Children from about ten years, and adults who build alongside them, want a space vehicle that they can put together by hand and then drive from a phone or tablet. The product is an app-controlled, six-wheel planetary transporter, sold as a building kit. It has a two-seat cab, a see-through cargo module with side doors that open, a crane, and a bed with four canisters. Driving and steering are powered; everything else is worked by hand.

It runs indoors on hard floors and short carpet, over rug edges and door strips. Its pieces must join with those that buyers already own, without tools, and come apart again. Buyers also want to plug in motors of their own. The cells must stay behind a fastener that needs a tool.

The maker is a plastics moulder of construction toys. Only the powered units may be put together in the factory; the rest leaves as bagged pieces. Tools must run unattended, so no piece may need hand-loaded inserts or trimming.

| Need | Target or limit |
|---|---|
| Volume | 30,000 a year |
| Size, steering straight, crane stowed | at most 500 x 230 x 200 mm |
| Mass, ready to drive | at most 1.6 kg |
| Load in the bed | 3 N |
| Crane load | 20 g |
| Crane duty | from any canister's place to the floor beside the vehicle |
| Speed on a level floor | at least 0.5 m/s |
| Edge climbed head-on, bed loaded | 10 mm |
| Turning circle over the wheels | at most 1.0 m |
| Driving time on a charge | 45 min |
| Building interface | 8 mm hole pitch, 4.9 mm pin holes, cross axles 4.7 mm across with 1.8 mm webs |
| Electrical interface | 7.4 V, PHR-4 motor plugs with at least one outlet free, USB-C charging at 5 V |

# The design

**What a rug edge asks of six wheels**

I budget 1.4 kg, or 13.7 N, so each axle carries about 4.6 N. The 10 mm edge is the hard case. With 81.6 mm tyres, an undriven axle needs a push of 0.87 times its load, or 4.0 N. A 60 mm tyre would need 5.1 N. Three of the larger tyres still fit the length, with 46 mm between the middle and rear ones.

The bed load acts about 156 mm behind the middle axle, and the rear axle is at 128 mm. The rear axle therefore carries 4.6 + 3 x 156/128 = 8.3 N. Rolling it over the edge takes 8.3 N x 26.8 mm = 0.22 N m.

**Turning inside a metre**

| Choice | Option | Result |
|---|---|---|
| Steering | Left and right sides driven apart | It takes two drive motors, and with a 268 mm wheelbase on a 160 mm track the end wheels are dragged sideways in every turn. |
| | Front wheels on their own king pins | At 38° the tyre swings in to 45 mm from the midline, but the links end at 58 mm. Clearing them makes the vehicle about 234 mm wide, over the limit. |
| | **Cab and front axle turn together on one pivot** | The wheels keep their place beside the links. Chosen. |
| Drive | A motor for each driven axle | Two motors, two gearboxes and two leads. |
| | **One motor and a lengthwise shaft to the middle and rear axles** | One lead crosses the pivot for driving, and the front axle stays free of shafts. Chosen. |
| Springing | Rocker arms | An arm that carries driven wheels needs a gear train along it to reach them. |
| | **Parallel links at each wheel** | Half shafts can lie parallel to the links. Chosen. |

The pivot stands 36 mm behind the front axle and 168 mm ahead of the midpoint between the two rear axles. At 38° the front axle's middle runs on a radius of (168 + 36 cos 38°)/sin 38° = 319 mm. Adding 104 mm to the wheel cap gives a circle of 0.85 m. About 30° would just meet the limit. At full lock some 4 mm remains between the front and middle tyres, so I go no further.

**Torque at the pivot**

If one front wheel carries the whole axle's load against the edge, it asks 4.6 x 0.87 x 0.08 = 0.32 N m. The bought servo gives 0.25 N m over 90° each way, which is too little directly. A 12:28 bevel pair gives 0.25 x 28/12 x 0.85 = 0.496 N m and 38.6° each way. Horns on the chassis's upper hitch stop a hand's twist at 39°.

The king pin is a 56 mm cross axle. The chassis holds it at two hitches 40 mm apart. Each lies next to a holder on the cab, so the pin works in shear rather than bending.

**Torque at the wheels**

A size 130 can motor turns 8,300 rpm. Two planetary stages give 21.8:1, a 12:20 spur pair and 20:28 bevels follow, and the total is 50.8:1. The wheels turn at 163 rpm, or 0.70 m/s unloaded.

At stall, 0.011 N m x 21.8 x 20/12 x 0.7 x 28/20 = 0.39 N m reaches the wheels, or 9.6 N at the floor. A single planetary stage would leave about 2 N, which can't push the front axle over the edge.

Each driven axle has a differential. The shaft between them has none, so one spinning wheel doesn't stop the other axle.

**Springs and half shafts**

The links are 40 mm long and give 11.2 mm of wheel travel. The half shafts' joints are also 40 mm apart and the shafts stay parallel to the links, so they need no sliding joint. A coil of 0.7 mm wire, 6.7 mm mean diameter and 4.5 turns gives about 1.8 N/mm. The shock moves 6.4 mm for 11.2 mm at the wheel, so the wheel feels about 0.6 N/mm.

**A crane without a motor**

The mast stands between the module and the bed. Its worm has a lead angle of 7°, so a push on the boom doesn't drive it back if the teeth's friction stays above 0.11, which is to be measured for acetal on PA6. The boom and reel sit on ribbed friction axles, each holding an estimated 0.05 N m. The 20 g load asks 0.2 N x 0.105 m = 0.021 N m of the boom.

The farthest canister is 101 mm from the mast. A fixed boom of that length would stick out past the bodywork when stowed across the vehicle, so a jib slides out 38 mm from a 64 mm boom.

The side doors fold down on the same kind of friction axle. A lug stops them at 58°, before they meet a tyre on full bump.

**Pieces a child can push together**

A hollow pin, slit into two prongs at each end, has 5.5 mm lips that snap behind the hole's ledge. The lips are ramped both ways; I estimate 16 N to push in and 27 N to pull out.

At 30,000 kits a year, with many pieces repeated in each kit, injection moulding in steel tools suits every plastic piece. It asks for draft and even walls. No piece has an insert; gates that shear off in the tool, so that nothing needs trimming, are still to be laid out. Beams part at half height, so their holes are narrowest in the middle and both faces fit alike.

| Pieces | Material | Process and what it asks |
|---|---|---|
| Beams, frames, links, connectors, panels, covers | ABS | Injection moulded; pockets keep walls thin, slides form side holes |
| Pins, axles, half shafts, yokes | Acetal | Moulded lying in the parting; core pins and blades form bores and slits |
| Differentials, ring gear, planets, 20-tooth spur, steering crown, worm | Acetal | Moulded; slides open the differential's window |
| Suns, carriers, bevel pinions, 12-tooth spurs, worm wheel | PA6 | Moulded; most run against acetal |
| Uprights, joint spiders | PA6 | Moulded; the uprights need slides for bearing and fork |
| Rims | ABS | Moulded with a split ring between the flanges |
| Tyres | TPE | Moulded hollow and blown off their core |
| Lamps, wheel covers and caps, mirror glass | PC | Moulded clear or tinted; the mirror glass is opaque blue |
| Shock springs | Spring steel | Coiled, closed ends |
| Hub board | FR4 | Four-layer assembled board |

Bought parts are the can motor, servo, cell pack, sockets, plugs, switch, joint pins, grommet, foam pad, screws, leads and the crane's string.

**Power, and leads over a moving joint**

The module must stay see-through, so the hub lies across the deck behind the cab. Its switch and USB-C socket face the gap behind it. Two 3.7 V cells in series give 7.4 V and 500 mAh, and two tapping screws close the hub over them.

Two cores run to the drive motor and four to the servo. Both leads pass over the pivot with slack for full lock. The slide switch cuts the supply to every motor and to the controller. Losing the phone's link switches off the drive motor and the servo's signal. The app itself isn't in the model yet.

**Building order**

1. The gearmotor and hub come assembled.
2. The buyer builds the axle frames, shaft, motor and differentials, then the steering, rails and suspension.
3. The front axle is joined by dropping in the king pin.
4. The deck and hub follow, and the leads are plugged in before the cab closes over them.
5. Module, crane and bed come next, and the wheels last. The drive motor's lead has to be unplugged once, to thread it through the module.

A wheel comes off again once its snap cap is pulled.

**Check against the brief**

| Target | Verdict |
|---|---|
| Size | Met: 445 x 208 x 176 mm, of 500 x 230 x 200 mm |
| Mass | 1.4 kg estimated; to be weighed |
| Bed, 3 N | Met: the floor bears on the crane bay's frame and on a cross beam, both pinned to the rear axle's bulkheads. With all 3 N at the tail, the front pins are pulled with 3 x 36/40 = 2.7 N in all, and the bay frame's two pins, halfway along it, with twice that, against an estimated 27 N each. |
| Crane, 20 g | To be tested: the load's 0.021 N m and the boom's own weight hang on an estimated 0.05 N m of friction, which wear will lower. The boom's own moment has to be worked out before release. |
| Crane duty | Missed with a full bed: at the eyes' height the hook reaches about 101 mm, with no margin to the farthest canister. Only raising the boom can then lift it, and 30 mm up draws it some 13 mm in, against a neighbour 1 mm away. The jib must reach farther. It sets down on the right side only. |
| Speed | 0.70 m/s unloaded; about 0.64 m/s if rolling drag is 5% of the loaded weight; to be tested |
| 10 mm edge | Torque met: 0.22 of 0.39 N m at the rear axle, 4.0 of 9.6 N for the front. Grip to be tested: the rear tyres alone would need 26.8/30.8 = 0.87, and less as the middle ones push. |
| Turning circle | 0.85 m by geometry; to be tested with tyre scrub |
| 45 min | To be tested; the pack allows a mean of 0.67 A |
| Building interface | Sizes met. Parting without tools is missed at the half shafts: their eight steel joint pins end 0.2 mm inside the yokes' lugs, where fingers can't push them out. They need a pin that fingers can seat and draw. |
| Electrical interface | Met: 7.4 V, sockets for PHR-4 plugs, USB-C at 5 V, and two outlets free where one is asked |
| Volume | Not costed; the pieces that repeat in each kit need multi-cavity tools |

Trade-offs I accept:

- The two rear axles can't steer, so their tyres scrub in every turn.
- The springs are stiff for the weight. A 10 mm edge under one wheel needs 6 N more there, so the body lifts and its neighbours lose load.
- When a wheel snaps back from full bump, two small barbs in the shock take the blow. This one stays open until their strength is worked out.
- There is no holding brake; with the power off, only gear drag holds the vehicle on a slope.
- With drive and steering both stalled, 2.1 A of the 2.2 A supply is used, so an added motor gets little. How the controller should share the current is not settled.

design.py (build123d, millimetres) builds the pieces and their assembly, and ends with product, the parts list, where each made piece names the folder of its shop programs. Its other words: bodies: what moves as one, the first standing still; joins: how the copies of a body hold; joints: a tree, each at 0 in the pose drawn; stops: copies that meet at the end of a range; loops: pins that close a linkage; couples: gears, screws, belts and cables; rolls: how it runs on the floor; springs: their two ends; cables: drawn only; order: each copy with the way it comes from, and how far; show: about six seconds of the product at work; along: threaded on before the wire is fixed; carries: the load of its use; yearly: how many are made in a year; spec: the ratings, loads, sizes and flows of such a product; drives: what moves each axis; tools: tool points with their payload. Part 1 of 4:

FILE: design.py
"""Six-wheel articulated planetary transporter: a motorised building kit of pinned beams.

x runs to the rear, y to the right, z up; the origin is on the floor under the middle axle.
The cab's places are given as if it stood straight, and are then turned about the king pin.
"""
import math
from collections import Counter, defaultdict, namedtuple
from contextlib import contextmanager
from functools import cache

from build123d import *


# ---- The building system: 8 mm pitch, 4.9 mm pin holes, cross axles ----
PITCH = 8
HALF = PITCH / 2
PLAY = 0.1  # each piece stays this far inside its grid cell
BEAM_W, BEAM_H, THIN_H = 7.4, 7.8, 3.8
HOLE, CBORE = 4.9, 6.1
LEDGE = 3.1  # from the middle of a hole to the floor of its counterbore
POCKET_L, POCKET_W, POCKET_DEPTH, BOSS_D = 2.2, 5.2, 2.9, 7.2
WINDOW_W, WINDOW_L = 5.6, 1.2  # room for a pin's lips behind a blind socket
AXLE, WEB = 4.7, 1.8
GRIP, TIGHT = 0.04, 0.08  # interference of a push fit, and of a pin, a peg or the waist of a drafted hole
PIN_D = HOLE + TIGHT  # every pin is a friction pin
PIN_BORE, COLLAR_D, COLLAR_L, PIN_SLOT, SLIT_L = 3, 5.9, 1.5, 1.2, 6.5
PIN_TIP, PIN_TIP_D = HALF + BEAM_H / 2, 4.7
LIP_D, LIP_RAMP, LIP_LAND = 5.5, 0.2, 0.1  # ramped both ways: about 16 N pushes a pin in, and 27 N pulls it out
LIP_ROOT = HALF + LEDGE
LIP_CREST = LIP_ROOT + LIP_RAMP
PRONG_R, PRONG_W = 2.9, 4.8  # the prongs' flanks, on which the lips fade out toward the slit
PEG_L, PEG_SLIT = PIN_TIP, 6.5
STUD_L, LONG_STUD_L, PEG_BORE, POST_R = 3, 4.6, 3, 3.2
RIB_W, RIB_L = 1.2, 6  # the ribs of a friction axle
LEAD_IN = 0.4  # at the mouths of cross holes
TUBE_D, SOCKET_END = 7.2, 11.9  # connectors
ELBOW_R, ELBOW_LEG, ELBOW_DEPTH = 8, 12, 5.5
WALL, SKIN, TILE_H = 1.3, 1.1, 3.2
HEAD_D, HEAD_T = 6.2, 0.8  # of a headed axle
SEAM_W, SEAM_DEPTH = 0.4, 0.2
DRAFT = 0.6
SLOPE = math.tan(math.radians(DRAFT))

# ---- Wheels and suspension ----
TYRE_D, TYRE_W, TYRE_WALL, TREAD_DEPTH, TREAD_STEP, TREADS = 81.6, 38, 3.2, 2, 11.5, 20
RIM_D, RIM_W, FLANGE_D, RIM_WALL = 43.2, 32, 47.5, 1.6
RIM_STEP, RIM_STEP_R, RIM_HUB_D, SPOKES, SPOKE_W = 12.5, 18.5, 23.5, 6, 3
COVER_EDGE, COVER_CROWN, COVER_T, COVER_PLATE, COVER_SPIGOT = 17.6, 19, 1.2, 16, 2.5
WHEEL_Y, WHEEL_Z = 80, TYRE_D / 2
HUB_IN, HUB_OUT, AXLE_TIP = 4.2, 20, 23.9  # outward from the wheel's middle plane
NECK_D, NECK_L, HEAD_L, PRONG_L = 3.8, 2.7, 1.2, 7.5  # the sprung tip of a wheel's axle
FRONT_X, MIDDLE_X, REAR_X = -140, 0, 128
SHAFT_Z = 52  # lengthwise shaft and differentials
LINK_L, LINK_X, PIVOT_Y = 40, 12, 16
UPPER_Z, LOWER_Z, FRONT_LOWER_Z = 68, 44, 52
DROOP = math.degrees(math.asin((SHAFT_Z - WHEEL_Z) / LINK_L))
REACH = LINK_L * math.cos(math.radians(DROOP))
TOWER_Y, TOWER_Z = 32, 84
JOINT_Y = 27.5  # inner universal joint
YOKE_L, LUG_IN, LUG_OUT, LUG_R, JOINT_PIN_D = 7.5, 2.6, 4.2, 2.3, 2
FORK_IN, FORK_OUT, FORK_R, FORK_L, FORK_FOOT = 3.2, 5.1, 2.8, 7.5, 11  # the half shaft's ends
TRUNNION_D, TRUNNION_L, TRUNNION_CATCH = 2.6, 1.5, 0.7  # 8 MPa at stall; the lugs spread by the catch, 3.5% strain
SHOCK_L = math.hypot(PIVOT_Y + REACH - TOWER_Y, TOWER_Z - UPPER_Z + SHAFT_Z - WHEEL_Z)
SHOCK_STROKE = SHOCK_L - math.hypot(PIVOT_Y + LINK_L - TOWER_Y, TOWER_Z - UPPER_Z)
SHOCK_D, SHOCK_BODY_L, SKIRT_L, ROD_D, ROD_SEAT, ROD_TIP = 9.6, 18, 4.5, 3.4, 5.2, 12
BARB_RISE, BARB_L, ROD_SLIT, ROD_SLIT_L = 0.5, 1.8, 1.4, 8  # two barbs, which close on the slit to pass the bore
BARB_WAY_W, BARB_WAY_FLOOR = 4, 2.4  # the barbs' pocket in the shock's body, and its floor beyond the axis
COIL_D, COIL_WIRE, COIL_TURNS, COIL_PRELOAD = 7.4, 0.7, 4.5, 1.8  # 1.8 N/mm, and 0.6 N/mm at the wheel
SPIGOT_D, SPIGOT_L = COIL_D - 2 * COIL_WIRE - 0.3, 1.5  # centres each end of the spring
COIL_L = SHOCK_L - ROD_SEAT - SHOCK_BODY_L

# ---- Gears ----
MODULE, PRESSURE_ANGLE, ADDENDUM, DEDENDUM, BACKLASH = 1, 25, 0.85, 1.1, 0.2
SMALL_TEETH, MEDIUM_TEETH, CROWN_TEETH = 12, 20, 28
FINE_MODULE, SUN_TEETH, PLANET_TEETH, RING_TEETH, PLANETS = 0.6, 9, 12, 33, 3
ORBIT = FINE_MODULE * (SUN_TEETH + PLANET_TEETH) / 2
STAGE_RATIO = 1 + RING_TEETH / SUN_TEETH
WORM_MODULE, WORM_D, WORM_TEETH, WORM_L = 0.8, 6.4, 12, 40
CAGE_R, CAGE_IN, CAGE_END, CAGE_BAR = 10.1, 7.4, 12.1, 9
CRADLE_R, CRADLE_H = 6.8, 1.2  # the seats of the side bevels in the cage
STEERING_FACE = 4

# ---- Gearmotor and servo: z = 0 is the face with the pin holes ----
MOTOR_Z, MOTOR_FRAME_X, STEER_FRAME_X = 68, 56, -80
MOTOR_D, MOTOR_NECK_D, MOTOR_L, RING_D = 26.6, 24, 52, 24
CAP_L, PLANET_W, CARRIER_T, PLANET_PIN, RING_FLOOR = 8, 3, 1.4, 2.4, 1.6
STAGE_2 = -CAP_L - 0.2 - CARRIER_T - 0.2  # front face of each set of planets
STAGE_1 = STAGE_2 - PLANET_W - 0.2 - CARRIER_T - 0.2
RING_END = STAGE_1 - PLANET_W - 0.1
CAN_FACE = RING_END - RING_FLOOR
CAN_D, CAN_FLATS, CAN_L, CAN_SHAFT, CAN_SHAFT_L, CAN_BOSS, CAN_BOSS_H, CAN_TERMINAL = 20.1, 15.1, 25, 2, 9, 6.1, 1.6, 6.6
SERVO_L, SERVO_W, OUTPUT_D = 56, 24, 7.4
DOG_W, DOG_R, DOGS = 3, 10.9, 4  # key the ring gear to the cap
TAB_W, TAB_L, CATCH_W, CATCH_Z, CATCH_L, CATCH_H = 7, 9, 4, -4.7, 1.8, 0.5  # the case's tabs, and the cap's catches

# ---- Chassis and body ----
KING_X, LOCK = -104, 38
LOCK_STOP, HORN_LEVER = 39, 24  # the steering's stops, just past the servo's travel
RAIL_Y, BULKHEAD_X, FRONT_BULKHEAD_X = 24, 32, 20
RIBBED_X, TILE_RIBS = 72, 7
FLOOR_Z, PIPE_Z, ROOF_Z, CAGE_Z = 92, 120, 156, 172
SIDE_Y, END_X = 56, 56  # the module's side frames
DOOR_X, DOOR_LOW, DOOR_HIGH, DOOR_POST = 48, 108, 140, 16
LADDER_L, LADDER_W, LADDER_BARS, LADDER_LUG = 52, 23, 7, 6
MAST_X, MAST_Y, BOOM_L, REEL_D, DRUM_D, HOOK_L, STRING_D = 88, 16, 64, 13, 8, 23, 0.6
HOOK_DROP, STRING_TURNS = 5, 7
DOOR_RANGE, SLEW_RANGE, LUFF_RANGE = [-2, 58], [-4.3, 184.3], [-2.6, 68.5]  # an open door clears the tyre at full bump
JIB_OUT, HOIST = 38, 120
SPINE_TAIL, SPINE_HEAD = 4.3, BOOM_L - PITCH  # from the boom's pivot
GUIDE_START, GUIDE_END = SPINE_TAIL + THIN_H + JIB_OUT, SPINE_HEAD - AXLE / 2 - PLAY / 2
STOP_LEVER, STOP_T, STOP_ROOT = 5.5, 3, 4.5  # the lug that stops an open door
LOCKER_Y, LOCKER_Z, DOME_Y, DOME_H = 40, 116, 6, 10
BED_X, BED_Y, BED_Z = 112, 48, 100
CAN_DRUM_D, CAN_DRUM_H, CANISTER_X, CANISTER_Y = 31, 19.6, (152, 184), 16
CAN_LID_Z, CAN_EYE_Z, CAN_STEM_D = 36, 50, 4.8
MUDGUARD_TILT, LEG_L, LEG_AXLE = 28, 27, 12
CAB_Y, CAB_WALL_X, GRILLE_X, SCREEN_Z = 48, -160, -221.5, 124
SCREEN_EYE_Y, SCREEN_FOOT_X = 34, -216
NOSE_X, NOSE_Z, NOSE_TILT = -192, 100, 30
NOSE_CURVE, NOSE_STAND, CHIN_STAND = ((17.5, 30), (34, 26), (50, 19)), 1.5, 9.5  # (from the middle, ahead of the nose frame)
NOSE_LOW, NOSE_HIGH, NOSE_LEDGE, CHIN_BACK = -7.5, 16, 6, 3  # up the nose's slope; the chin lies so far behind its face
BUMPER_X, BUMPER_Z, BUMPER_LEG, BUMPER_TILT, BUMPER_TURN, BAR_D, BAR_KNEE = -200, 116, 24, 20, 112.5, 6, 22
ROOF_X, RACK_X, DASH_X, DASH_H, LAMP_H = -176, -100, -208, 8.5, 13
SEAT_X, SEAT_Z, SEAT_LEAN, HEADREST_L, STEP_X, STEP_Z = -172, 106, 11, 2.5, -176, 76
MIRROR_ARM, MIRROR_DROOP, MIRROR_TILT, MIRROR_TOE, KNUCKLE_R = 17.5, 47, 22, 22, 3
BEACON_D, BEACON_H, STEERING_D, COLUMN_L, COLUMN_TILT = 15.8, 14, 20, 7, 62
PILLAR_TOP = Vector(ROOF_X - 2 * PITCH, 0, ROOF_Z)
PILLAR = Vector(SCREEN_FOOT_X, 0, SCREEN_Z) - PILLAR_TOP
ROOF_BAR_SLOPE, KNEE_TURN = -18, 140
PILLAR_TURN = ROOF_BAR_SLOPE - math.degrees(math.atan2(PILLAR.Z, PILLAR.X))

# ---- Control hub ----
HUB_X, HUB_L, HUB_W, TRAY_H, LID_H, HUB_WALL = -128, 72, 32.8, 19.3, 8, 1.5
CELL_L, CELL_W, CELL_T, CELL_ROOM = 37, 25, 6, 5
PAD_L, PAD_W, PAD_T = 25, 10, 7
BOARD_L, BOARD_W, BOARD_T, BOARD_SCREW = 66, 29, 1.2, 29
PORTS, PORT_PITCH, PORT_ROW = "ABCD", 12.5, 11
SOCKET_L, SOCKET_W, SOCKET_H, PLUG_H = 9.9, 4.5, 6, 15
CELL_PADS = {"plus": (-24, -7), "minus": (-28, -7), "middle": (-24, -11.5), "thermistor": (-28, -11.5)}
USB_AT, USB_W, USB_H, USB_L = (14, -15.9), 8.9, 3.2, 6.5  # its mouth, in the hub's rear face, which is open to the gap behind the cab
SWITCH_AT, SWITCH_L, SWITCH_W, SWITCH_H = (-13, -12.1), 8.6, 4.4, 4.4  # beside it, in the same face
SLIDER_W, SLIDER_L, SLIDER_TRAVEL = 2, 4, 2
LIGHTS_AT = {"status": (-28, 9), "charge": (28, 9)}

ABS, POM, PA6, PC, TPE = "ABS", "acetal (POM)", "PA6", "PC", "TPE"
X, Y, Z = Vector(1, 0, 0), Vector(0, 1, 0), Vector(0, 0, 1)
SIDES = (-1, 1)
UP, DOWN = (Align.CENTER, Align.CENTER, Align.MIN), (Align.CENTER, Align.CENTER, Align.MAX)

# A port is a place where pieces plug together: a "hole" takes a "pin", "peg" or "stud", and a "cross" takes an "axle".
Port = namedtuple("Port", "kind at axis half")
Element = namedtuple("Element", "make entry ports")
KINDS = {}


def piece(material, ports=(), **entry):
    """Enters a make_ function in the kit under its own name, with its material and ports."""
    def enter(make):
        folder = make.__name__.removeprefix("make_")
        source = entry if "bought" in entry else {"folder": folder, **entry}
        KINDS[folder.replace("_", " ").capitalize()] = Element(make := cache(make), {**source, "material": material}, list(ports))
        return make
    return enter


def port(kind, at=(0, 0, 0), axis=Z, half=HALF):
    return Port(kind, Vector(at), Vector(axis), half)


def heading(angle, first=X, second=Y):
    return first * math.cos(math.radians(angle)) + second * math.sin(math.radians(angle))


def facing(at, axis):
    """A plane at that point whose normal is the axis, with its x level."""
    return Plane(at, x_dir=X if abs(axis.Z) > 0.99 else Z.cross(axis), z_dir=axis)


def cross(less=0.0):
    """The section of a cross axle; less = GRIP gives the hole that holds it."""
    with BuildSketch() as section:
        Rectangle(PITCH, WEB - less)
        Rectangle(WEB - less, PITCH)
        Circle((AXLE - less) / 2, mode=Mode.INTERSECT)
    return section.sketch


def disc(d):
    with BuildSketch() as section:
        Circle(d / 2)
    return section.sketch


def slab(outline, height):
    """An outline raised to both sides of its plane, which is the mould's parting, with draft."""
    with BuildPart() as body:
        extrude(outline, amount=height / 2, dir=Z)
        if height > 6:
            draft([f for f in body.faces() if abs(f.normal_at().Z) < 0.5], Plane.XY, DRAFT)
        mirror(about=Plane.XY)
    return body.part


def turned(profile, axis=Axis.Z):
    """A body of revolution from (radius, height) corners."""
    with BuildPart() as body:
        with BuildSketch(Plane.XZ if axis == Axis.Z else Plane.XY):
            Polygon(*[p if axis == Axis.Z else p[::-1] for p in profile], align=None)
        revolve(axis=axis)
    return body.part


def stub(start, end, along=X, size=AXLE):
    """A length of cross axle with a lead-in at its far end."""
    with BuildPart() as body:
        add(turned([(0, start), (size / 2, start), (size / 2, end - 0.6), (size / 2 - 0.6, end), (0, end)], Axis.X))
        with BuildSketch(Plane.YZ.offset(start - 1)):
            Rectangle(PITCH, WEB)
            Rectangle(WEB, PITCH)
        extrude(amount=end - start + 2, mode=Mode.INTERSECT)
    return body.part.rotate(Axis.Z, math.degrees(math.atan2(along.Y, along.X)))


@cache
def pin_hole(height=BEAM_H):
    """The room of a pin hole along z: narrowest at the parting, with a counterbore at each end."""
    ledge = height / 2 - BEAM_H / 2 + LEDGE
    half = [(HOLE / 2 + ledge * SLOPE, ledge), (CBORE / 2, ledge), (CBORE / 2 + SLOPE, ledge + 1), (0, ledge + 1)]
    return turned([*[(r, -z) for r, z in reversed(half)], (HOLE / 2, 0), *half])


def countersink(at, way):
    """The lead-in of a cross hole whose mouth lies at that point and opens toward way."""
    throat = WEB / math.sqrt(2) - PLAY
    return facing(at, way) * turned([(0, -LEAD_IN - PLAY), (throat, -LEAD_IN - PLAY), (throat + LEAD_IN + 2 * PLAY, PLAY), (0, PLAY)])


def cross_socket(at, way, depth, through=False):
    """The room of a plain cross hole that goes so deep from its mouth."""
    with BuildPart() as room:
        extrude(facing(at, way) * cross(GRIP), amount=-depth)
        add([countersink(at, way), *[countersink(at - way * depth, -way)] * through])
    return room.part


@cache
def cross_hole(height=BEAM_H):
    """The room of a cross hole along z, which grips its axle at the parting."""
    with BuildPart() as room:
        extrude(cross(TIGHT), amount=HALF, dir=Z)
        draft([f for f in room.faces() if abs(f.normal_at().Z) < 0.5], Plane.XY, -DRAFT)
        add(countersink(Z * height / 2, Z))
        mirror(about=Plane.XY)
    return room.part


def face_hole(mark, height=BEAM_H):
    """The room of a hole along z by its mark; a friction seat, in which an axle's ribs rub, is plain and has no draft."""
    return {"o": pin_hole(height), "+": cross_hole(height), "O": turned([(0, -HALF), (HOLE / 2, -HALF), (HOLE / 2, HALF), (0, HALF)])}[mark]


def bore(p, depth=HALF):
    """What the core pin of a side hole leaves free: the hole and its counterbore."""
    with BuildPart() as room:
        with Locations(facing(p.at - p.axis * (LEDGE + 0.2), p.axis)):
            Cylinder(HOLE / 2, PITCH, align=UP)
        with Locations(facing(p.at + p.axis * LEDGE, p.axis)):
            Cylinder(CBORE / 2, depth, align=UP)
    return room.part


# ---- Beams and frames ----
# A plan has one mark a grid cell: o a pin hole, O a friction seat and + a cross hole through the face,
# < > ^ v a pin hole from that side, and . plain skin (panels only).
MOUTHS = {"<": -X, ">": X, "^": Y, "v": -Y}


def plan(*rows, origin=None):
    """The cells of a plan by their place; origin is (column, row from the bottom), or the middle."""
    i0, j0 = origin or ((max(map(len, rows)) - 1) / 2, (len(rows) - 1) / 2)
    return {((i - i0) * PITCH, (j - j0) * PITCH): mark for j, row in enumerate(reversed(rows)) for i, mark in enumerate(row) if mark != " "}


def holes(cells, half=HALF):
    return [port("cross" if mark == "+" else "hole", at, MOUTHS.get(mark, Z), half) for at, mark in cells.items() if mark != "."]


def runs(cells):
    """The first and last cell of every straight row and column."""
    for dx, dy in ((PITCH, 0), (0, PITCH)):
        for x, y in cells:
            if (x - dx, y - dy) not in cells and (x + dx, y + dy) in cells:
                n = next(k for k in range(1, 20) if (x + (k + 1) * dx, y + (k + 1) * dy) not in cells)
                yield (x, y), (x + n * dx, y + n * dy)


def sunk(outline):
    """The room of a drafted pocket in each face of a beam."""
    with BuildPart() as room:
        extrude(Pos(0, 0, HALF) * outline, amount=POCKET_DEPTH, dir=-Z)
        draft([f for f in room.faces() if abs(f.normal_at().Z) < 0.5], Plane(Z * HALF, z_dir=-Z), 1)
        mirror(about=Plane.XY)
    return room.part


@cache
def pocket():
    """The waisted pocket between two holes."""
    with BuildSketch() as outline:
        Rectangle(POCKET_L, POCKET_W)
        with GridLocations(PITCH, 0, 2, 1):
            Circle(BOSS_D / 2, mode=Mode.SUBTRACT)
    return sunk(outline.sketch)


def liftarm(cells, height=BEAM_H, webs=(), width=BEAM_W, lugs=(), clock=0, window=WINDOW_W):
    """A perforated beam or frame; webs are further stretches without holes, cored from both faces, lugs are solid outlines, clock turns its cross holes,
    and window is the width of the room behind a side hole."""
    side = [p for p in holes(cells) if p.axis != Z]
    with BuildSketch() as outline:
        for a, b in [*runs(cells), *webs]:
            SlotCenterPoint(tuple((Vector(a) + Vector(b)) / 2)[:2], b, width)
        for lug in lugs:
            add(lug)
        for p in side:
            behind = p.at - p.axis * PITCH
            with Locations(Location(p.at, math.degrees(math.atan2(p.axis.Y, p.axis.X)))):
                if (behind.X, behind.Y) in cells:
                    with Locations((-0.8, 0)):
                        Rectangle(BEAM_W + 1.6, BEAM_H)
                else:
                    Rectangle(BEAM_W, BEAM_W)
                with Locations((-LEDGE - WINDOW_L / 2, 0)):
                    Rectangle(WINDOW_L, window, mode=Mode.SUBTRACT)
    face_holes = [at for at, mark in cells.items() if mark in "oO+"]
    rows = [(PITCH, 0)] if side else [(PITCH, 0), (0, PITCH)]
    pockets = [Location((x + dx / 2, y + dy / 2), 90 * bool(dy)) * pocket() for x, y in face_holes for dx, dy in rows if (x + dx, y + dy) in face_holes]
    for a, b in webs:
        way = (Vector(b) - Vector(a)).normalized()
        ends = Vector(a) + way * (BOSS_D if a in cells else 0), Vector(b) - way * (BOSS_D if b in cells else 0)
        with BuildSketch() as slot:
            SlotCenterPoint(tuple((ends[0] + ends[1]) / 2)[:2], tuple(ends[1])[:2], POCKET_W)
        pockets.append(sunk(slot.sketch))
    with BuildPart() as arm:
        add(slab(outline.sketch, height))
        add([*[Location(at, clock * (cells[at] == "+")) * face_hole(cells[at], height) for at in face_holes], *[bore(p, 1) for p in side], *pockets * (height > HALF)], mode=Mode.SUBTRACT)
    return arm.part


def panel_size(cells, margin=0):
    return [max(c[k] for c in cells) - min(c[k] for c in cells) + BEAM_H + 2 * margin * (k == 0) for k in (0, 1)]


def panel(cells, margin=0):
    """A smooth skin on a rim, open behind, with a boss for each hole."""
    length, width = panel_size(cells, margin)
    back = Plane.XY.offset(-BEAM_H / 2)
    with BuildPart() as skin:
        with BuildSketch(back):
            RectangleRounded(length, width, 0.8)
        extrude(amount=BEAM_H, taper=DRAFT)
        with BuildSketch(back) as room:
            Rectangle(length - 2 * SKIN, width - 2 * SKIN)
            for p in holes(cells):
                with Locations(Location(p.at, math.degrees(math.atan2(p.axis.Y, p.axis.X)))):
                    if p.axis == Z:
                        Circle(BOSS_D / 2, mode=Mode.SUBTRACT)
                    else:
                        with Locations((HALF - LEDGE + 0.04, 0)):
                            Rectangle(PITCH, PITCH + 0.2, mode=Mode.SUBTRACT)
        extrude(room.sketch.faces().sort_by(SortBy.AREA)[-1], amount=BEAM_H - SKIN, dir=Z, mode=Mode.SUBTRACT)
        draft([f for f in skin.faces(Select.LAST) if abs(f.normal_at().Z) < 1e-4], back, -DRAFT)
        with Locations(*[at for at, mark in cells.items() if mark == "o"]):
            add(pin_hole(), mode=Mode.SUBTRACT)
        add([bore(p, 1) for p in holes(cells) if p.axis != Z], mode=Mode.SUBTRACT)
    return skin.part


BEAM_3 = plan("ooo")
BEAM_4 = plan("oooo")
BEAM_5 = plan("ooooo")
BEAM_6 = plan("oooooo")
BEAM_7 = plan("ooooooo")
BEAM_8 = plan("oooooooo")
BEAM_9 = plan("ooooooooo")
BEAM_11 = plan("ooooooooooo")
BEAM_13 = plan("ooooooooooooo")
BEAM_19 = plan("ooooooooooooooooooo")
LINK_2 = plan("++")
LINK_4 = plan("+oo+")
LINK_5 = plan("+ooo+")
LINK_6 = plan("+oooo+")
THIN_LINK_3 = plan("+o+")
THIN_LINK_5 = plan("+ooo+")
SPREADER_7 = plan("<oo+oo>")
SPREADER_9 = plan("<ooooooo>")
SPREADER_11 = plan("<ooooooooo>")
SPREADER_13 = plan("<ooooooooooo>")
CORNER_BEAM = plan("ooooo",
                   "o    ",
                   "o    ", origin=(0, 2))
FOOT_BEAM = plan("oo",
                 "o ",
                 "o ", origin=(0, 2))
SEAT_BEAM = plan("+ooo+",
                 "o    ", origin=(0, 1))
HEADREST = plan("+")
DASH_BEAM = plan("<oo^o^oo>")
BOOM_ARM = plan("O    ",
                "o+ooo",
                "  o o", origin=(1, 1))
BOOM_NOSE = plan("oooooo",
                 "o     ", origin=(-1, 2))
JIB = plan("ooo++",
           "    o", origin=(4, 1))
SEAT_EYE = SEAT_X - DASH_X, SEAT_Z - NOSE_Z
CAB_SIDE = plan("  o   ",
                "ooooo>",
                "  o   ",
                "  o  >",
                "    o ",
                "    v ", origin=(0, 2)) | {SEAT_EYE: "+"}
NOSE_FRAME = plan("o   o   o",
                  "<ooooooo>",
                  " o     o ",
                  " o     o ", origin=(4, 2))
SLEW_FRAME = plan("o^ooooo",
                  "o  o  o",
                  "o  o  o",
                  "o     o",
                  "o  o  o",
                  "o  o  o",
                  "o  o  o",
                  "o  o  o",
                  "o  o  o",
                  "o  o  o",
                  "ovooooo")
LOCKER = plan(".o.",
              "o.o",
              "vvv")
PANEL_5X7 = plan(".^.^.^.",
                 "<.....>",
                 "<.....>",
                 "<.....>",
                 ".v.v.v.")
SIDE_BLOCK = plan("+^+")
HINGE_BEAM = plan("Oo^ooooooooo^oO")
FRAME_3X5 = plan("ooooo",
                 "o   o",
                 "vovov")
FRAME_5X7 = plan("o^o^o^o",
                 "<     >",
                 "<     >",
                 "<     >",
                 "ovovovo")
FRAME_7X11 = plan("o^o^o^o^o^o",
                  "<         >",
                  "o         o",
                  "<         >",
                  "o         o",
                  "<         >",
                  "ovovovovovo")
BULKHEAD = plan("+^ooooo^+",
                "  <   >  ",
                "  o   o  ",
                "  <   >  ",
                "  ooooo  ",
                "  o   o  ", origin=(4, 5))
FRONT_BULKHEAD = plan("+^ooooo^+",
                      "  <   >  ",
                      "  ooooo  ",
                      "  o   o  ",
                      "  ooooo  ", origin=(4, 4))
MOTOR_FRAME = plan("<   >",
                   "<   >",
                   "<ooo>",
                   "<   >",
                   "ooooo", origin=(2, 2))
STEERING_FRAME = plan("<^o^>",
                      "o o o",
                      "<ooo>",
                      "o   o",
                      "ooooo", origin=(2, 3))
GEAR_BRACKET = plan("  o  ",
                    "  o  ",
                    "ooooo", origin=(2, 0))
CHASSIS_HITCH = plan(" o ",
                     " o ",
                     "vov", origin=(1, 2))
CAB_HITCH = plan(" + ",
                 "vov", origin=(1, 1))
PANEL_3X11 = plan("<o.^^.^^.o>",
                  "<.........>",
                  "<o.vv.vv.o>")
PANEL_5X11 = plan("<o.^.^.^.o>",
                  "<.........>",
                  "<.........>",
                  "<.........>",
                  "<o.v.v.v.o>")
BENT_BEAM = {**plan(*"ooooooo", origin=(0, -2)), **plan("oo+", origin=(-2, 0))}
OUTRIGGER_LEG = plan("oo")
STOP_HITCH = plan("  o", "  o", "  o", "ooooo", origin=(2, 3))
HITCH_BEARER = plan("      +      ",
                    "      o      ",
                    "<ooooooooooo>", origin=(6, 0))


@piece(ABS, holes(BEAM_3))
def make_beam_3():
    return liftarm(BEAM_3)


@piece(ABS, holes(BEAM_4))
def make_beam_4():
    return liftarm(BEAM_4)


@piece(ABS, holes(BEAM_5))
def make_beam_5():
    return liftarm(BEAM_5)


@piece(ABS, holes(BEAM_6))
def make_beam_6():
    return liftarm(BEAM_6)


@piece(ABS, holes(BEAM_7))
def make_beam_7():
    return liftarm(BEAM_7)


@piece(ABS, holes(BEAM_8))
def make_beam_8():
    return liftarm(BEAM_8)


@piece(ABS, holes(BEAM_9))
def make_beam_9():
    return liftarm(BEAM_9)


@piece(ABS, holes(BEAM_11))
def make_beam_11():
    return liftarm(BEAM_11)


@piece(ABS, holes(BEAM_13))
def make_beam_13():
    return liftarm(BEAM_13)


@piece(ABS, holes(BEAM_19))
def make_beam_19():
    return liftarm(BEAM_19)


@piece(ABS, holes(LINK_2))
def make_link_2():
    return liftarm(LINK_2)


@piece(ABS, holes(LINK_4))
def make_link_4():
    return liftarm(LINK_4)


@piece(ABS, holes(LINK_5))
def make_link_5():
    return liftarm(LINK_5)


@piece(ABS, holes(LINK_6))
def make_link_6():
    return liftarm(LINK_6)


@piece(ABS, holes(THIN_LINK_3, HALF / 2))
def make_thin_link_3():
    return liftarm(THIN_LINK_3, THIN_H)


@piece(ABS, holes(THIN_LINK_5, HALF / 2))
def make_thin_link_5():
    return liftarm(THIN_LINK_5, THIN_H)


@piece(ABS, holes(SPREADER_7))
def make_spreader_7():
    return liftarm(SPREADER_7)


@piece(ABS, holes(SPREADER_9))
def make_spreader_9():
    return liftarm(SPREADER_9)


@piece(ABS, holes(SPREADER_11))
def make_spreader_11():
    return liftarm(SPREADER_11)


@piece(ABS, holes(SPREADER_13))
def make_spreader_13():
    return liftarm(SPREADER_13)


@piece(ABS, holes(CORNER_BEAM))
def make_corner_beam():
    return liftarm(CORNER_BEAM)


@piece(ABS, holes(FOOT_BEAM))
def make_foot_beam():
    return liftarm(FOOT_BEAM)


@piece(ABS, holes(SEAT_BEAM))
def make_seat_beam():
    return liftarm(SEAT_BEAM)


@piece(ABS, holes(BOOM_ARM))
def make_boom_arm():
    return liftarm(BOOM_ARM)


@piece(ABS, holes(BOOM_NOSE))
def make_boom_nose():
    """Lies between the boom's arms, from the pivot along x: a heel that stops on the mast, and the jib's guide, which grips its spine."""
    length = GUIDE_END - GUIDE_START
    with BuildSketch() as post, Locations((GUIDE_END, -PITCH)):
        Rectangle(length, PITCH + BEAM_W / 2, align=(Align.MAX, Align.MIN))
    with BuildPart() as nose:
        add(liftarm(BOOM_NOSE, lugs=[post.sketch]))
        add(cross_socket(X * GUIDE_END, X, length, through=True), mode=Mode.SUBTRACT)
    return nose.part


@piece(ABS, holes(JIB))
def make_jib():
    return liftarm(JIB)


@piece(ABS, holes(CAB_SIDE))
def make_cab_side():
    """The eye on its lower arm holds the seats' axle at their lean."""
    with BuildSketch() as arm:
        with Locations((2 * PITCH, 0)):
            Rectangle(2.5 * PITCH, BEAM_H, align=(Align.MIN, Align.CENTER))
        with Locations((4 * PITCH, 0)):
            Rectangle(BEAM_H, PITCH, align=(Align.CENTER, Align.MAX))
        with Locations(SEAT_EYE):
            Circle(BEAM_H / 2)
            Rectangle(BEAM_H, HALF, align=(Align.CENTER, Align.MAX))
    with BuildSketch() as hollow, Locations((2.5 * PITCH + 0.2, POCKET_W / 2)):
        RectangleRounded(14, POCKET_W, 1, align=(Align.MIN, Align.MAX))
    with BuildPart() as frame:
        add(liftarm(CAB_SIDE, width=BEAM_H, lugs=[arm.sketch], clock=-SEAT_LEAN))
        add(sunk(hollow.sketch), mode=Mode.SUBTRACT)
    return frame.part


@piece(ABS, holes(DASH_BEAM))
def make_dash_beam():
    return liftarm(DASH_BEAM)


@piece(ABS, holes(HEADREST))
def make_headrest():
    with BuildSketch() as pad, Locations((HEADREST_L / 2, 0)):
        RectangleRounded(BEAM_W + HEADREST_L, BEAM_W, 2)
    return liftarm(HEADREST, lugs=[pad.sketch])


@piece(ABS, holes(NOSE_FRAME))
def make_nose_frame():
    return liftarm(NOSE_FRAME)


@piece(ABS, holes(SLEW_FRAME))
def make_slew_frame():
    return liftarm(SLEW_FRAME)


@piece(ABS, holes(LOCKER))
def make_locker():
    return panel(LOCKER, margin=HALF)


@piece(ABS, holes(PANEL_5X7))
def make_panel_5x7():
    return panel(PANEL_5X7)


@piece(ABS, holes(SIDE_BLOCK))
def make_side_block():
    return liftarm(SIDE_BLOCK)


@piece(ABS, holes(HINGE_BEAM))
def make_hinge_beam():
    return liftarm(HINGE_BEAM)


@piece(ABS, holes(FRAME_3X5))
def make_frame_3x5():
    return liftarm(FRAME_3X5)


@piece(ABS, holes(FRAME_5X7))
def make_frame_5x7():
    return liftarm(FRAME_5X7)


@piece(ABS, holes(FRAME_7X11))
def make_frame_7x11():
    return liftarm(FRAME_7X11, window=CBORE)  # its side holes take a pin's collar from inside too


@piece(ABS, holes(BULKHEAD))
def make_bulkhead():
    return liftarm(BULKHEAD, width=BEAM_H)


@piece(ABS, holes(FRONT_BULKHEAD))
def make_front_bulkhead():
    return liftarm(FRONT_BULKHEAD)


@piece(ABS, holes(MOTOR_FRAME))
def make_motor_frame():
    return liftarm(MOTOR_FRAME)


@piece(ABS, holes(STEERING_FRAME))
def make_steering_frame():
    return liftarm(STEERING_FRAME)


@piece(ABS, holes(GEAR_BRACKET))
def make_gear_bracket():
    return liftarm(GEAR_BRACKET)


@piece(ABS, holes(CHASSIS_HITCH))
def make_chassis_hitch():
    return liftarm(CHASSIS_HITCH)


@piece(ABS, holes(CAB_HITCH))
def make_cab_hitch():
    return liftarm(CAB_HITCH)


@piece(ABS, holes(PANEL_3X11))
def make_panel_3x11():
    return panel(PANEL_3X11)


@piece(ABS, holes(PANEL_5X11))
def make_panel_5x11():
    return panel(PANEL_5X11)


@piece(ABS, holes(BENT_BEAM))
def make_bent_beam():
    return liftarm(BENT_BEAM, webs=[((0, 2 * PITCH), (2 * PITCH, 0))])


@piece(ABS, holes(STOP_HITCH))
def make_stop_hitch():
    """The chassis's upper hitch, pinned across its pull; the cab's rear bulkhead meets one of its horns at each lock."""
    horn = Vector(HORN_LEVER, 2 * PITCH - (BEAM_W + BEAM_H) / 2).rotate(Axis.Z, -LOCK_STOP)
    return liftarm(STOP_HITCH, webs=[((s * 2 * PITCH, -3 * PITCH), (s * horn.X, horn.Y)) for s in SIDES])


@piece(ABS, holes(HITCH_BEARER))
def make_hitch_bearer():
    """The deck's rear bearer, whose tongue holds the head of the king pin."""
    return liftarm(HITCH_BEARER)


@piece(ABS, [*holes(OUTRIGGER_LEG), *[port("cross", (s * HALF / 2, -LEG_AXLE, 0), X * s, HALF / 2) for s in SIDES]])
def make_outrigger_leg():
    """A square leg under two pin holes, cored from both faces, with a cross hole for the axle of its link."""
    with BuildSketch() as leg:
        Rectangle(BEAM_H, LEG_L, align=(Align.CENTER, Align.MAX))
    with BuildSketch() as upper, Locations((0, -HALF)):
        Rectangle(POCKET_W, LEG_AXLE - PITCH, align=(Align.CENTER, Align.MAX))
    with BuildSketch() as lower, Locations((0, WALL - LEG_L)):
        Rectangle(POCKET_W, LEG_L - LEG_AXLE - HALF - WALL, align=(Align.CENTER, Align.MIN))
    with BuildPart() as outrigger:
        add(liftarm(OUTRIGGER_LEG, lugs=[leg.sketch]))
        add([sunk(upper.sketch), sunk(lower.sketch), cross_socket(Vector(BEAM_H / 2, -LEG_AXLE), X, BEAM_H, through=True)], mode=Mode.SUBTRACT)
    return outrigger.part


# ---- Pins, axles and bushes, all along x ----
def lip(start=0):
    """The outline of a lip as (radius, length), for the hole whose cell begins at start: return ramp, crest and lead-in."""
    return [(PIN_D / 2, start + LIP_ROOT), (LIP_D / 2, start + LIP_CREST), (LIP_D / 2, start + LIP_CREST + LIP_LAND), (PIN_TIP_D / 2, start + PIN_TIP)]


@cache
def prong_relief(length):
    """What is cut from both flanks of a slit shank along +x, so that lips which close by 0.3 pass the hole all round."""
    with BuildSketch(Plane.YZ) as lens:
        for s, mode in zip(SIDES, (Mode.ADD, Mode.INTERSECT)):
            with Locations((0, s * (PRONG_R - PRONG_W / 2))):
                Circle(PRONG_R, mode=mode)
    with BuildPart() as room:
        extrude(Plane.YZ * disc(CBORE + PLAY), amount=length, dir=X)
        extrude(lens.sketch, amount=length, dir=X, mode=Mode.SUBTRACT)
    return room.part


def pin_end(cells):
    """The outline of a pin from its collar to the lip in its last cell, as (radius, length)."""
    last = (cells - 1) * PITCH
    return [(COLLAR_D / 2, COLLAR_L / 2), (PIN_D / 2, COLLAR_L / 2), *lip(last), (PIN_BORE / 2, last + PIN_TIP)]


def snap_pin(back, cells):
    """A hollow pin, slit to two prongs: so many cells long toward +x, after the outline back. A middle cell has a window and no lip."""
    ends = [(1, cells), *[(-1, 1)] * (back is SHORT_END)]
    with BuildPart() as pin:
        add(turned(back + pin_end(cells), Axis.X))
        add([Rot(0, 0, 90 - 90 * s) * Pos(X * COLLAR_L / 2) * prong_relief(n * PITCH) for s, n in ends], mode=Mode.SUBTRACT)
        with BuildSketch():
            with Locations(*[(s * n * PITCH, 0) for s, n in ends]):
                Rectangle(2 * SLIT_L, PIN_SLOT)
            for k in range(1, cells):
                with Locations((k * PITCH - SLIT_L, 0)):
                    Rectangle(SLIT_L - 1, PIN_SLOT, align=(Align.MIN, Align.CENTER))
        extrude(amount=HALF, both=True, mode=Mode.SUBTRACT)
    return pin.part


SHORT_END = [(r, -x) for r, x in reversed(pin_end(1))]


@piece(POM, [port("pin", axis=X, half=PITCH)])
def make_pin():
    return snap_pin(SHORT_END, 1)


@piece(POM, [port("pin", X * -HALF, X), port("stud", X * HALF, X), port("pin", X * 1.5 * PITCH, X)])
def make_long_pin():
    """It snaps at both ends, and is a friction fit in the piece between them."""
    return snap_pin(SHORT_END, 2)


@piece(POM, [port("pin", X * HALF, X)])
def make_knob_pin():
    return snap_pin([(PIN_BORE / 2, -BEAM_H), (BEAM_W / 2 - 0.4, -BEAM_H), (BEAM_W / 2, 0.4 - BEAM_H), (BEAM_W / 2, 0), (COLLAR_D / 2, 0)], 1)


@piece(POM, [port("pin", X * HALF, X), port("axle", X * -HALF, X)])
def make_axle_pin():
    with BuildPart() as pin:
        add(snap_pin([(0, COLLAR_L / 2), (0, -PLAY), (COLLAR_D / 2, -PLAY)], 1))
        add(stub(0, BEAM_H, -X))
    return pin.part


@piece(POM, [port("axle", X * s * PITCH, X) for s in SIDES])
def make_friction_axle():
    """A round journal between two stubs; its two ribs spring a friction seat oval with about 50 N each, and hold 0.05 N m."""
    half = [(PIN_D / 2, RIB_L / 2 - 0.8), (AXLE / 2 - PLAY, RIB_L / 2 + 0.4), (0, RIB_L / 2 + 0.4)]
    with BuildPart() as shaft:
        add(turned([*[(r, -x) for r, x in reversed(half)], *half], Axis.X))
        Box(PITCH, PITCH, RIB_W, mode=Mode.INTERSECT)
        extrude(Plane.YZ * disc(HOLE - PLAY), amount=HALF - PLAY, both=True)
        add([stub(RIB_L / 2, SOCKET_END, X * s) for s in SIDES])
    return shaft.part


@piece(POM, [port("axle", X * PITCH, X, PITCH)])
def make_headed_axle():
    """Two cells long from the origin, with a flat head behind it."""
    with BuildPart() as shaft:
        add(stub(0, 2 * PITCH - PLAY))
        extrude(Plane.YZ * disc(HEAD_D), amount=-HEAD_T)
    return shaft.part


@piece(POM, [port("axle", axis=X, half=2 * PITCH)])
def make_stop_axle():
    """Its collar lies in a frame's counterbore, so it can't walk out of the motor behind it."""
    with BuildPart() as shaft:
        add(axle(4))
        extrude(facing(X * -PITCH, X) * disc(COLLAR_D - PLAY), amount=COLLAR_L / 2)
    return shaft.part


def axle(cells):
    with BuildPart() as shaft:
        add(stub(0, cells * HALF - PLAY))
        mirror(about=Plane.YZ)
    return shaft.part


@piece(POM, [port("axle", axis=X, half=2 * HALF)])
def make_axle_16():
    return axle(2)


@piece(POM, [port("axle", axis=X, half=2.5 * HALF)])
def make_axle_20():
    return axle(2.5)


@piece(POM, [port("axle", axis=X, half=3 * HALF)])
def make_axle_24():
    return axle(3)


@piece(POM, [port("axle", axis=X, half=4 * HALF)])
def make_axle_32():
    return axle(4)


@piece(POM, [port("axle", axis=X, half=5.5 * HALF)])
def make_axle_44():
    return axle(5.5)


@piece(POM, [port("axle", axis=X, half=6 * HALF)])
def make_axle_48():
    return axle(6)


@piece(POM, [port("axle", axis=X, half=6.5 * HALF)])
def make_axle_52():
    return axle(6.5)


@piece(POM, [port("axle", axis=X, half=7 * HALF)])
def make_axle_56():
    return axle(7)


@piece(POM, [port("axle", axis=X, half=8 * HALF)])
def make_axle_64():
    return axle(8)


@piece(POM, [port("axle", axis=X, half=9 * HALF)])
def make_axle_72():
    return axle(9)


@piece(POM, [port("axle", axis=X, half=10 * HALF)])
def make_axle_80():
    return axle(10)


@piece(POM, [port("axle", axis=X, half=11 * HALF)])
def make_axle_88():
    return axle(11)


@piece(POM, [port("axle", axis=X, half=13 * HALF)])
def make_axle_104():
    return axle(13)


def sleeve(length, waist):
    """A tube with a cross hole and a flange at each end."""
    r, end = BEAM_W / 2, length / 2
    with BuildPart() as tube:
        add(turned([(0, -end), (r, -end), (r, 1.1 - end), (waist / 2, 1.4 - end), (waist / 2, end - 1.4), (r, end - 1.1), (r, end), (0, end)], Axis.X))
        add(cross_socket(X * end, X, length, through=True), mode=Mode.SUBTRACT)
    return tube.part


def through(half):
    return [port("cross", X * s * half / 2, X * s, half / 2) for s in SIDES]


@piece(ABS, through(HALF / 2))
def make_half_bush():
    return sleeve(THIN_H, 6.6)


@piece(ABS, through(HALF))
def make_bush():
    return sleeve(BEAM_H, 6.6)


@piece(ABS, through(HALF))
def make_sleeve():
    with BuildPart() as tube:
        extrude(Plane.YZ * disc(TUBE_D), amount=BEAM_H / 2, both=True)
        add(cross_socket(X * BEAM_H / 2, X, BEAM_H, through=True), mode=Mode.SUBTRACT)
    return tube.part


@piece(ABS, through(PITCH))
def make_joiner():
    return sleeve(BEAM_H + PITCH, TUBE_D)


# ---- Connectors: an eye along z, and sockets and stubs round it ----
def connector_ports(eye, mouths, stubs=()):
    return [port("cross" if eye == "+" else "hole"), *[port("cross", heading(a) * PITCH, heading(a)) for a in mouths], *[port("axle", heading(a) * (HALF + n / 2), heading(a), n / 2) for a, n in stubs]]


def connector(eye, mouths, stubs=()):
    with BuildPart() as joint:
        add(slab(disc(BEAM_W + 0.2), BEAM_H))
        for a in mouths:
            extrude(facing((0, 0, 0), heading(a)) * disc(TUBE_D), amount=SOCKET_END)
        add([cross_socket(heading(a) * SOCKET_END, heading(a), SOCKET_END - HALF) for a in mouths], mode=Mode.SUBTRACT)
        for a, length in stubs:  # side cores draw square to each other only, so a slanted leg is a stub
            add(stub(HOLE / 2, HALF + length - PLAY, heading(a)))
        add(face_hole(eye), mode=Mode.SUBTRACT)
    return joint.part


EYE_CONNECTOR = "o", [0]
STRAIGHT_CONNECTOR = "+", [0, 180]
BUMPER_CONNECTOR = "o", [0], [(BUMPER_TURN, 2 * PITCH)]
KNEE_CONNECTOR = "o", [0], [(KNEE_TURN, 2 * PITCH)]
CORNER_CONNECTOR = "o", [0, 90]
TEE_CONNECTOR = "+", [0, 90, 180]
STAR_CONNECTOR = "+", [0, 90, 180, 270]


@piece(ABS, connector_ports(*EYE_CONNECTOR))
def make_eye_connector():
    return connector(*EYE_CONNECTOR)


@piece(ABS, connector_ports(*STRAIGHT_CONNECTOR))
def make_straight_connector():
    return connector(*STRAIGHT_CONNECTOR)


@piece(ABS, connector_ports(*BUMPER_CONNECTOR))
def make_bumper_connector():
    return connector(*BUMPER_CONNECTOR)


@piece(ABS, connector_ports(*KNEE_CONNECTOR))
def make_knee_connector():
    return connector(*KNEE_CONNECTOR)


PILLAR_FOOT = heading(PILLAR_TURN) * PILLAR.length


@piece(ABS, [*connector_ports(*EYE_CONNECTOR), port("cross", PILLAR_FOOT)])
def make_screen_pillar():
    """A cross rod between two eyes, with a socket for the roof bar at its head."""
    with BuildPart() as pillar:
        add(connector(*EYE_CONNECTOR, [(PILLAR_TURN, PILLAR.length - HALF - 2.4)]))
        with Locations(Location(PILLAR_FOOT, ROOF_BAR_SLOPE)):
            add(slab(disc(BEAM_W + 0.2), BEAM_H))
            add(cross_hole(), mode=Mode.SUBTRACT)
    return pillar.part


SCREEN_IN, SCREEN_OUT = SCREEN_EYE_Y - 3 * PITCH - PLAY, Vector(CAB_Y - HALF - PLAY - SCREEN_EYE_Y, SCREEN_FOOT_X - GRILLE_X)


@piece(ABS, [port("hole"), port("cross", X * (3 - SCREEN_IN), -X, 3), port("cross", SCREEN_OUT - X * HALF, X)])
def make_screen_end():
    """The end of the screen bar, which sweeps back from its eye to the pillar's foot; x is outward."""
    bend = SCREEN_OUT - X * 1.5
    with BuildPart() as end:
        with BuildSketch(Plane.YZ, facing(bend, X)):
            Circle(TUBE_D / 2)
        loft()
        extrude(facing(bend, X) * disc(TUBE_D), amount=1.5)
        extrude(Plane.YZ * disc(TUBE_D), amount=-SCREEN_IN)
        add(slab(disc(BEAM_W + 0.2), BEAM_H))
        extrude(facing(SCREEN_OUT, X) * disc(TUBE_D - 0.2), amount=0.8 - SCREEN_OUT.X)
        add([cross_socket(X * -SCREEN_IN, -X, SCREEN_IN - HALF), cross_socket(SCREEN_OUT, X, BEAM_H + PLAY), pin_hole()], mode=Mode.SUBTRACT)
    return end.part


@piece(ABS, [port("hole"), port("hole", X * MIRROR_ARM)])
def make_mirror_arm():
    """A tube between two eyes, cored from the side that faces the pillar."""
    with BuildPart() as arm:
        extrude(Plane.YZ * disc(TUBE_D), amount=MIRROR_ARM)
        with Locations((0, 0), (MIRROR_ARM, 0)):
            add(slab(disc(BEAM_W + 0.2), BEAM_H))
            add(pin_hole(), mode=Mode.SUBTRACT)
        with BuildSketch(Plane.XY.offset(-HALF)), Locations((MIRROR_ARM / 2, 0)):
            SlotOverall(MIRROR_ARM - PITCH - 0.6, 3)
        extrude(amount=5.5, taper=1, mode=Mode.SUBTRACT)
    return arm.part


STALK_WAYS = -X, heading(MIRROR_TOE)


@piece(POM, [port("stud", way * (KNUCKLE_R + HALF), way) for way in STALK_WAYS])
def make_mirror_stalk():
    """Two ribbed studs on a cored knuckle, which toes the mirror in."""
    with BuildPart() as stalk:
        Sphere(KNUCKLE_R, rotation=(0, 0, 90))
        add([stub(1, KNUCKLE_R + PITCH - WALL - 0.3, way, PIN_D) for way in STALK_WAYS])
        Cylinder(1, PITCH, mode=Mode.SUBTRACT)
    return stalk.part


@piece(ABS, connector_ports(*CORNER_CONNECTOR))
def make_corner_connector():
    return connector(*CORNER_CONNECTOR)


@piece(ABS, connector_ports(*CORNER_CONNECTOR))
def make_door_hinge():
    """A corner connector with a lug that swings in under the hinge beam, and stops the open door."""
    face = BEAM_W / 2 + 2 * PLAY
    swing = DOOR_RANGE[1] - math.degrees(math.atan2(2 * PLAY, STOP_LEVER))
    opened = Plane(X * SOCKET_END, x_dir=heading(swing, Z, Y), z_dir=-X)  # x is outward and y is up when the door is open
    with BuildPart() as joint:
        add(connector(*CORNER_CONNECTOR))
        with BuildSketch(opened):
            Polygon((-STOP_LEVER, -face), (-STOP_LEVER, -face - STOP_T), (1.5, -face - STOP_T), (1.5, -AXLE / 2 - 0.4), (-1.5, -AXLE / 2 - 0.4), align=None)
        extrude(amount=STOP_ROOT)
        with BuildSketch(opened), Locations((-STOP_LEVER, -face)):
            Rectangle(STOP_LEVER + 1.5, STOP_T, align=(Align.MIN, Align.MAX))
        extrude(amount=-HALF)
    return joint.part


@piece(ABS, connector_ports(*TEE_CONNECTOR))
def make_tee_connector():
    return connector(*TEE_CONNECTOR)


@piece(ABS, connector_ports(*STAR_CONNECTOR))
def make_star_connector():
    return connector(*STAR_CONNECTOR)


@piece(ABS, connector_ports("O", [0]))
def make_friction_eye():
    """The mast's head: a friction seat for the boom, and a flat back on which the reel stops it."""
    with BuildSketch() as back:
        with Locations((HALF, BEAM_H / 2)):
            Rectangle(PITCH, SKIN, align=(Align.CENTER, Align.MAX))
    with BuildPart() as head:
        add(connector("O", [0]))
        add(slab(back.sketch, BEAM_H))
    return head.part


@piece(ABS, [port("cross", way * (ELBOW_LEG - ELBOW_DEPTH / 2), way, ELBOW_DEPTH / 2) for way in (X, Y)])
def make_elbow():
    """A quarter bend whose legs meet at the origin, cored from its back."""
    with BuildPart() as bend:
        with BuildLine() as path:
            FilletPolyline((ELBOW_LEG - PLAY, 0), (0, 0), (0, ELBOW_LEG - PLAY), radius=ELBOW_R)
        sweep(facing(X * (ELBOW_LEG - PLAY), X) * disc(BEAM_W), path.line)
        add([cross_socket(way * (ELBOW_LEG - PLAY), way, ELBOW_DEPTH - PLAY) for way in (X, Y)], mode=Mode.SUBTRACT)
        with BuildSketch(Plane.XY.offset(-HALF)):
            SlotArc(CenterArc((ELBOW_R, ELBOW_R), ELBOW_R, 210, 30, mode=Mode.PRIVATE), 3)
        extrude(amount=5.5, taper=1, mode=Mode.SUBTRACT)
    return bend.part


def cross_block(cells, first):
    """A short beam with a hole through the face at the origin, and a cross hole along y in its last cell."""
    end = (cells - 1) * PITCH
    with BuildPart() as block:
        with BuildSketch() as outline:
            Circle(BEAM_W / 2)
            Rectangle(end, BEAM_W, align=(Align.MIN, Align.CENTER))
        add(slab(outline.sketch, BEAM_H))
        extrude(facing(X * end, Y) * disc(BEAM_W), amount=BEAM_W / 2 - 0.2, both=True)
        add(cross_socket(X * end + Y * BEAM_W / 2, Y, BEAM_W, through=True), mode=Mode.SUBTRACT)
        add([Pos(X * k * PITCH) * (cross_hole() if k == 0 and first == "cross" else pin_hole()) for k in range(cells - 1)], mode=Mode.SUBTRACT)
    return block.part

@piece(ABS, [port("cross"), *[port("cross", (2 * PITCH, s * 2, 0), Y * s, 2) for s in SIDES]])
def make_cross_block():
    return cross_block(3, "cross")


@piece(ABS, [port("hole"), *[port("cross", (PITCH, s * 2, 0), Y * s, 2) for s in SIDES]])
def make_short_cross_block():
    return cross_block(2, "hole")


def cross_peg(start, middle):
    """A peg along x that is moulded lying down: a cross, slit to two lipped prongs, for the hole with that middle."""
    tip = middle + BEAM_H / 2
    with BuildPart() as barbed:
        add(turned([(0, tip - 2), (PIN_D / 2 - 0.3, tip - 2), *lip(middle - HALF), (0, tip)], Axis.X))
        Box(2 * tip, PITCH, WEB - 0.4, mode=Mode.INTERSECT)
        add(stub(start, tip, X, PIN_D))
        with Locations(X * tip):
            Box(2 * PEG_SLIT, WEB, PITCH, mode=Mode.SUBTRACT)
    return barbed.part


@piece(ABS, [*through(HALF), port("peg", Y * PITCH, Y)])
def make_rail_post():
    with BuildPart() as post:
        add(cross_peg(2.8, PITCH), rotation=(0, 0, 90))
        add(sleeve(BEAM_H, TUBE_D))
    return post.part


# ---- Gears ----
def flank(teeth, module, radius, thin):
    """Half the angle of an involute tooth at that radius; thin is the share of backlash taken off it."""
    pitch = teeth * module / 2
    base = pitch * math.cos(math.radians(PRESSURE_ANGLE))
    involute = lambda r: math.tan(a := math.acos(min(base / r, 1))) - a
    return (math.pi / 2 - thin) / teeth + involute(pitch) - involute(radius)


def toothed(teeth, module, low=DEDENDUM, high=ADDENDUM, thin=BACKLASH / 2, gap_first=False):
    """The outline of a spur gear, with a tooth (or a gap) on the x axis."""
    radii = [module * (teeth / 2 + h) for h in (-low, 0, high)]
    with BuildSketch() as outline:
        with BuildLine():
            sides = [[heading(360 * (k + gap_first / 2) / teeth + s * math.degrees(flank(teeth, module, r, thin))) * r for r in radii[::-s]] for k in range(teeth) for s in SIDES]
            for side, following in zip(sides, sides[1:] + sides[:1]):
                ThreePointArc(*side)
                Line(side[-1], following[0])
        make_face()
    return outline.sketch


def bevel(teeth, mate, face, back, gap_first=False):
    """A straight bevel wheel with its apex at the origin and its flat back at z = back."""
    cone = math.atan2(teeth, mate)
    along, out = Vector(math.sin(cone), 0, math.cos(cone)), Vector(math.cos(cone), 0, -math.sin(cone))
    length, virtual = MODULE * math.hypot(teeth, mate) / 2, teeth / math.cos(cone)
    toe = 1 - face / length
    tip, root = along * length + out * ADDENDUM * MODULE, along * length - out * DEDENDUM * MODULE
    sides = []
    for s in SIDES:
        radii = [MODULE * (virtual / 2 + h) for h in (-DEDENDUM, 0, ADDENDUM + 0.3)]
        angles = [math.pi / virtual - flank(virtual, MODULE, r, BACKLASH / 2) for r in radii]
        sides.append([along * length + out * (r * math.cos(a) - MODULE * virtual / 2) + Y * s * r * math.sin(a) for r, a in zip(radii, angles)])
    ends = [Wire([*(Edge.make_three_point_arc(*(p * k for p in side)) for side in sides), *(Edge.make_line(sides[0][i] * k, sides[1][i] * k) for i in (0, 2))]) for k in (toe - 0.1, 1.4)]
    gap = Solid.make_loft(ends, ruled=True)
    with BuildPart() as wheel:
        add(turned([(0, root.Z * toe + 0.05), (root.X * toe - 0.1, root.Z * toe + 0.05), (tip.X * toe, tip.Z * toe), (tip.X, tip.Z), (tip.X, back), (0, back)]))
        add([gap.rotate(Axis.Z, 360 * (k + (not gap_first) / 2) / teeth) for k in range(teeth)], mode=Mode.SUBTRACT)
    return wheel.part


def keyed(wheel, start, end, d=BEAM_W):
    """A wheel with its hub and cross hole."""
    with BuildPart() as gear:
        add(wheel)
        with Locations((0, 0, start)):
            Cylinder(d / 2, end - start, align=UP)
        add(cross_socket(Z * end, Z, end - start, through=True), mode=Mode.SUBTRACT)
    return gear.part


def spur(teeth, module, width, gap_first=False):
    with BuildPart() as wheel:
        extrude(toothed(teeth, module, gap_first=gap_first), amount=width / 2, both=True)
    return keyed(wheel.part, -BEAM_H / 2, BEAM_H / 2, 6.8)


SIDE_BACK, PINION_BACK, CROWN_BACK = 7.2, 15.4, 7.9  # the back faces of the bevels, from their apex
SIDE_FRONT = 3.4


@piece(PA6, [port("cross")])
def make_spur_12():
    """Its teeth are bevelled at both ends."""
    tip, root, w = MODULE * (SMALL_TEETH / 2 + 1), MODULE * (SMALL_TEETH / 2 - 0.8), BEAM_H / 2
    with BuildPart() as wheel:
        add(spur(SMALL_TEETH, MODULE, BEAM_H - 0.6))
        add(turned([(0, -w - 0.1), (root - 0.3, -w - 0.1), (tip, -1.8), (tip, 1.8), (root - 0.3, w + 0.1), (0, w + 0.1)]), mode=Mode.INTERSECT)
    return wheel.part


@piece(POM, [port("cross")])
def make_spur_20():
    return spur(MEDIUM_TEETH, MODULE, 3.6, gap_first=True)


@piece(PA6, [port("cross")])
def make_worm_wheel():
    return spur(WORM_TEETH, WORM_MODULE, HALF, gap_first=True)


@piece(PA6, [port("cross", Z * 5.3, half=1.9)])
def make_side_bevel():
    return keyed(bevel(SMALL_TEETH, SMALL_TEETH, 2.6, SIDE_BACK), SIDE_FRONT, SIDE_BACK, 6.6)


@piece(PA6, [port("cross", Z * 16)])
def make_drive_bevel():
    return keyed(bevel(MEDIUM_TEETH, CROWN_TEETH, 3.2, PINION_BACK, gap_first=True), 11.9, 20.1)


@piece(PA6, [port("cross", Z * 16)])
def make_steering_bevel():
    return keyed(bevel(SMALL_TEETH, CROWN_TEETH, STEERING_FACE, PINION_BACK), 10.6, 19.9, 6.8)


@piece(POM, [port("cross", Z * PITCH)])
def make_steering_crown():
    return keyed(bevel(CROWN_TEETH, SMALL_TEETH, STEERING_FACE, CROWN_BACK, gap_first=True), HALF + PLAY, SOCKET_END)


@piece(POM)
def make_differential():
    """Crown wheel and cage in one; the planet's axle lies along y, and the side bevels go in from +x until they lie in their cradles."""
    with BuildPart() as window:
        Box(2 * CAGE_END, 2 * CAGE_IN, 2 * CAGE_IN)
        with Locations(*[X * s * (CAGE_BAR / 2 + 5) for s in SIDES]):
            Box(10, 30, 2 * CAGE_IN)
        with BuildSketch(*[Plane.XY.offset(s * (CAGE_IN - CRADLE_H / 2)) for s in SIDES]):
            Rectangle(2 * CAGE_END, CAGE_BAR, align=(Align.MAX, Align.CENTER))
            Circle(CRADLE_R, mode=Mode.SUBTRACT)
        extrude(amount=CRADLE_H / 2, both=True, mode=Mode.SUBTRACT)
    with BuildPart() as cage:
        with BuildSketch(Plane.XY.offset(10)):
            Circle(CAGE_R)
        extrude(amount=-20.6, taper=DRAFT)
        add(window.part, mode=Mode.SUBTRACT)
        add(bevel(CROWN_TEETH, MEDIUM_TEETH, 3.2, CAGE_END))
        with Locations((0, 0, -CAGE_END)):
            Cylinder(HALF, 2, align=UP)
        Cylinder(HOLE / 2, 30, mode=Mode.SUBTRACT)
        Cylinder(HOLE / 2, 30, rotation=(90, 0, 0), mode=Mode.SUBTRACT)
    return cage.part


@piece(POM, [port("axle", axis=X, half=9.4)])
def make_planet_axle():
    return axle(2.35)


# ---- Half shafts: universal joints along x ----
def yoke_fork():
    """Two lugs round the origin, with their eyes along y, on a foot toward +x."""
    with BuildPart() as fork:
        with BuildSketch(Plane.XZ.offset(-LUG_OUT)):
            Circle(LUG_R)
            Rectangle(YOKE_L, 2 * LUG_R, align=(Align.MIN, Align.CENTER))
            Circle(JOINT_PIN_D / 2 + PLAY, mode=Mode.SUBTRACT)
        extrude(amount=2 * LUG_OUT)
        Box(2 * (YOKE_L - 2.2), 2 * LUG_IN, PITCH, mode=Mode.SUBTRACT)
    return fork.part


def yoke(length):
    with BuildPart() as shaft:
        add(yoke_fork())
        add(stub(YOKE_L - 1, length))
    return shaft.part


def tip_relief(end):
    """What is cut from an axle that ends there, to leave two prongs with ramped heads, on which a cap snaps."""
    neck = end - HEAD_L
    with BuildPart() as room:
        add(turned([(NECK_D / 2, neck - NECK_L), (HALF, neck - NECK_L), (HALF, neck + 0.3), (AXLE / 2 + PLAY, neck + 0.3), (NECK_D / 2, neck - PLAY)], Axis.X))
        with Locations(X * end):
            Box(2 * PRONG_L, WEB, PITCH + 1)
    return room.part
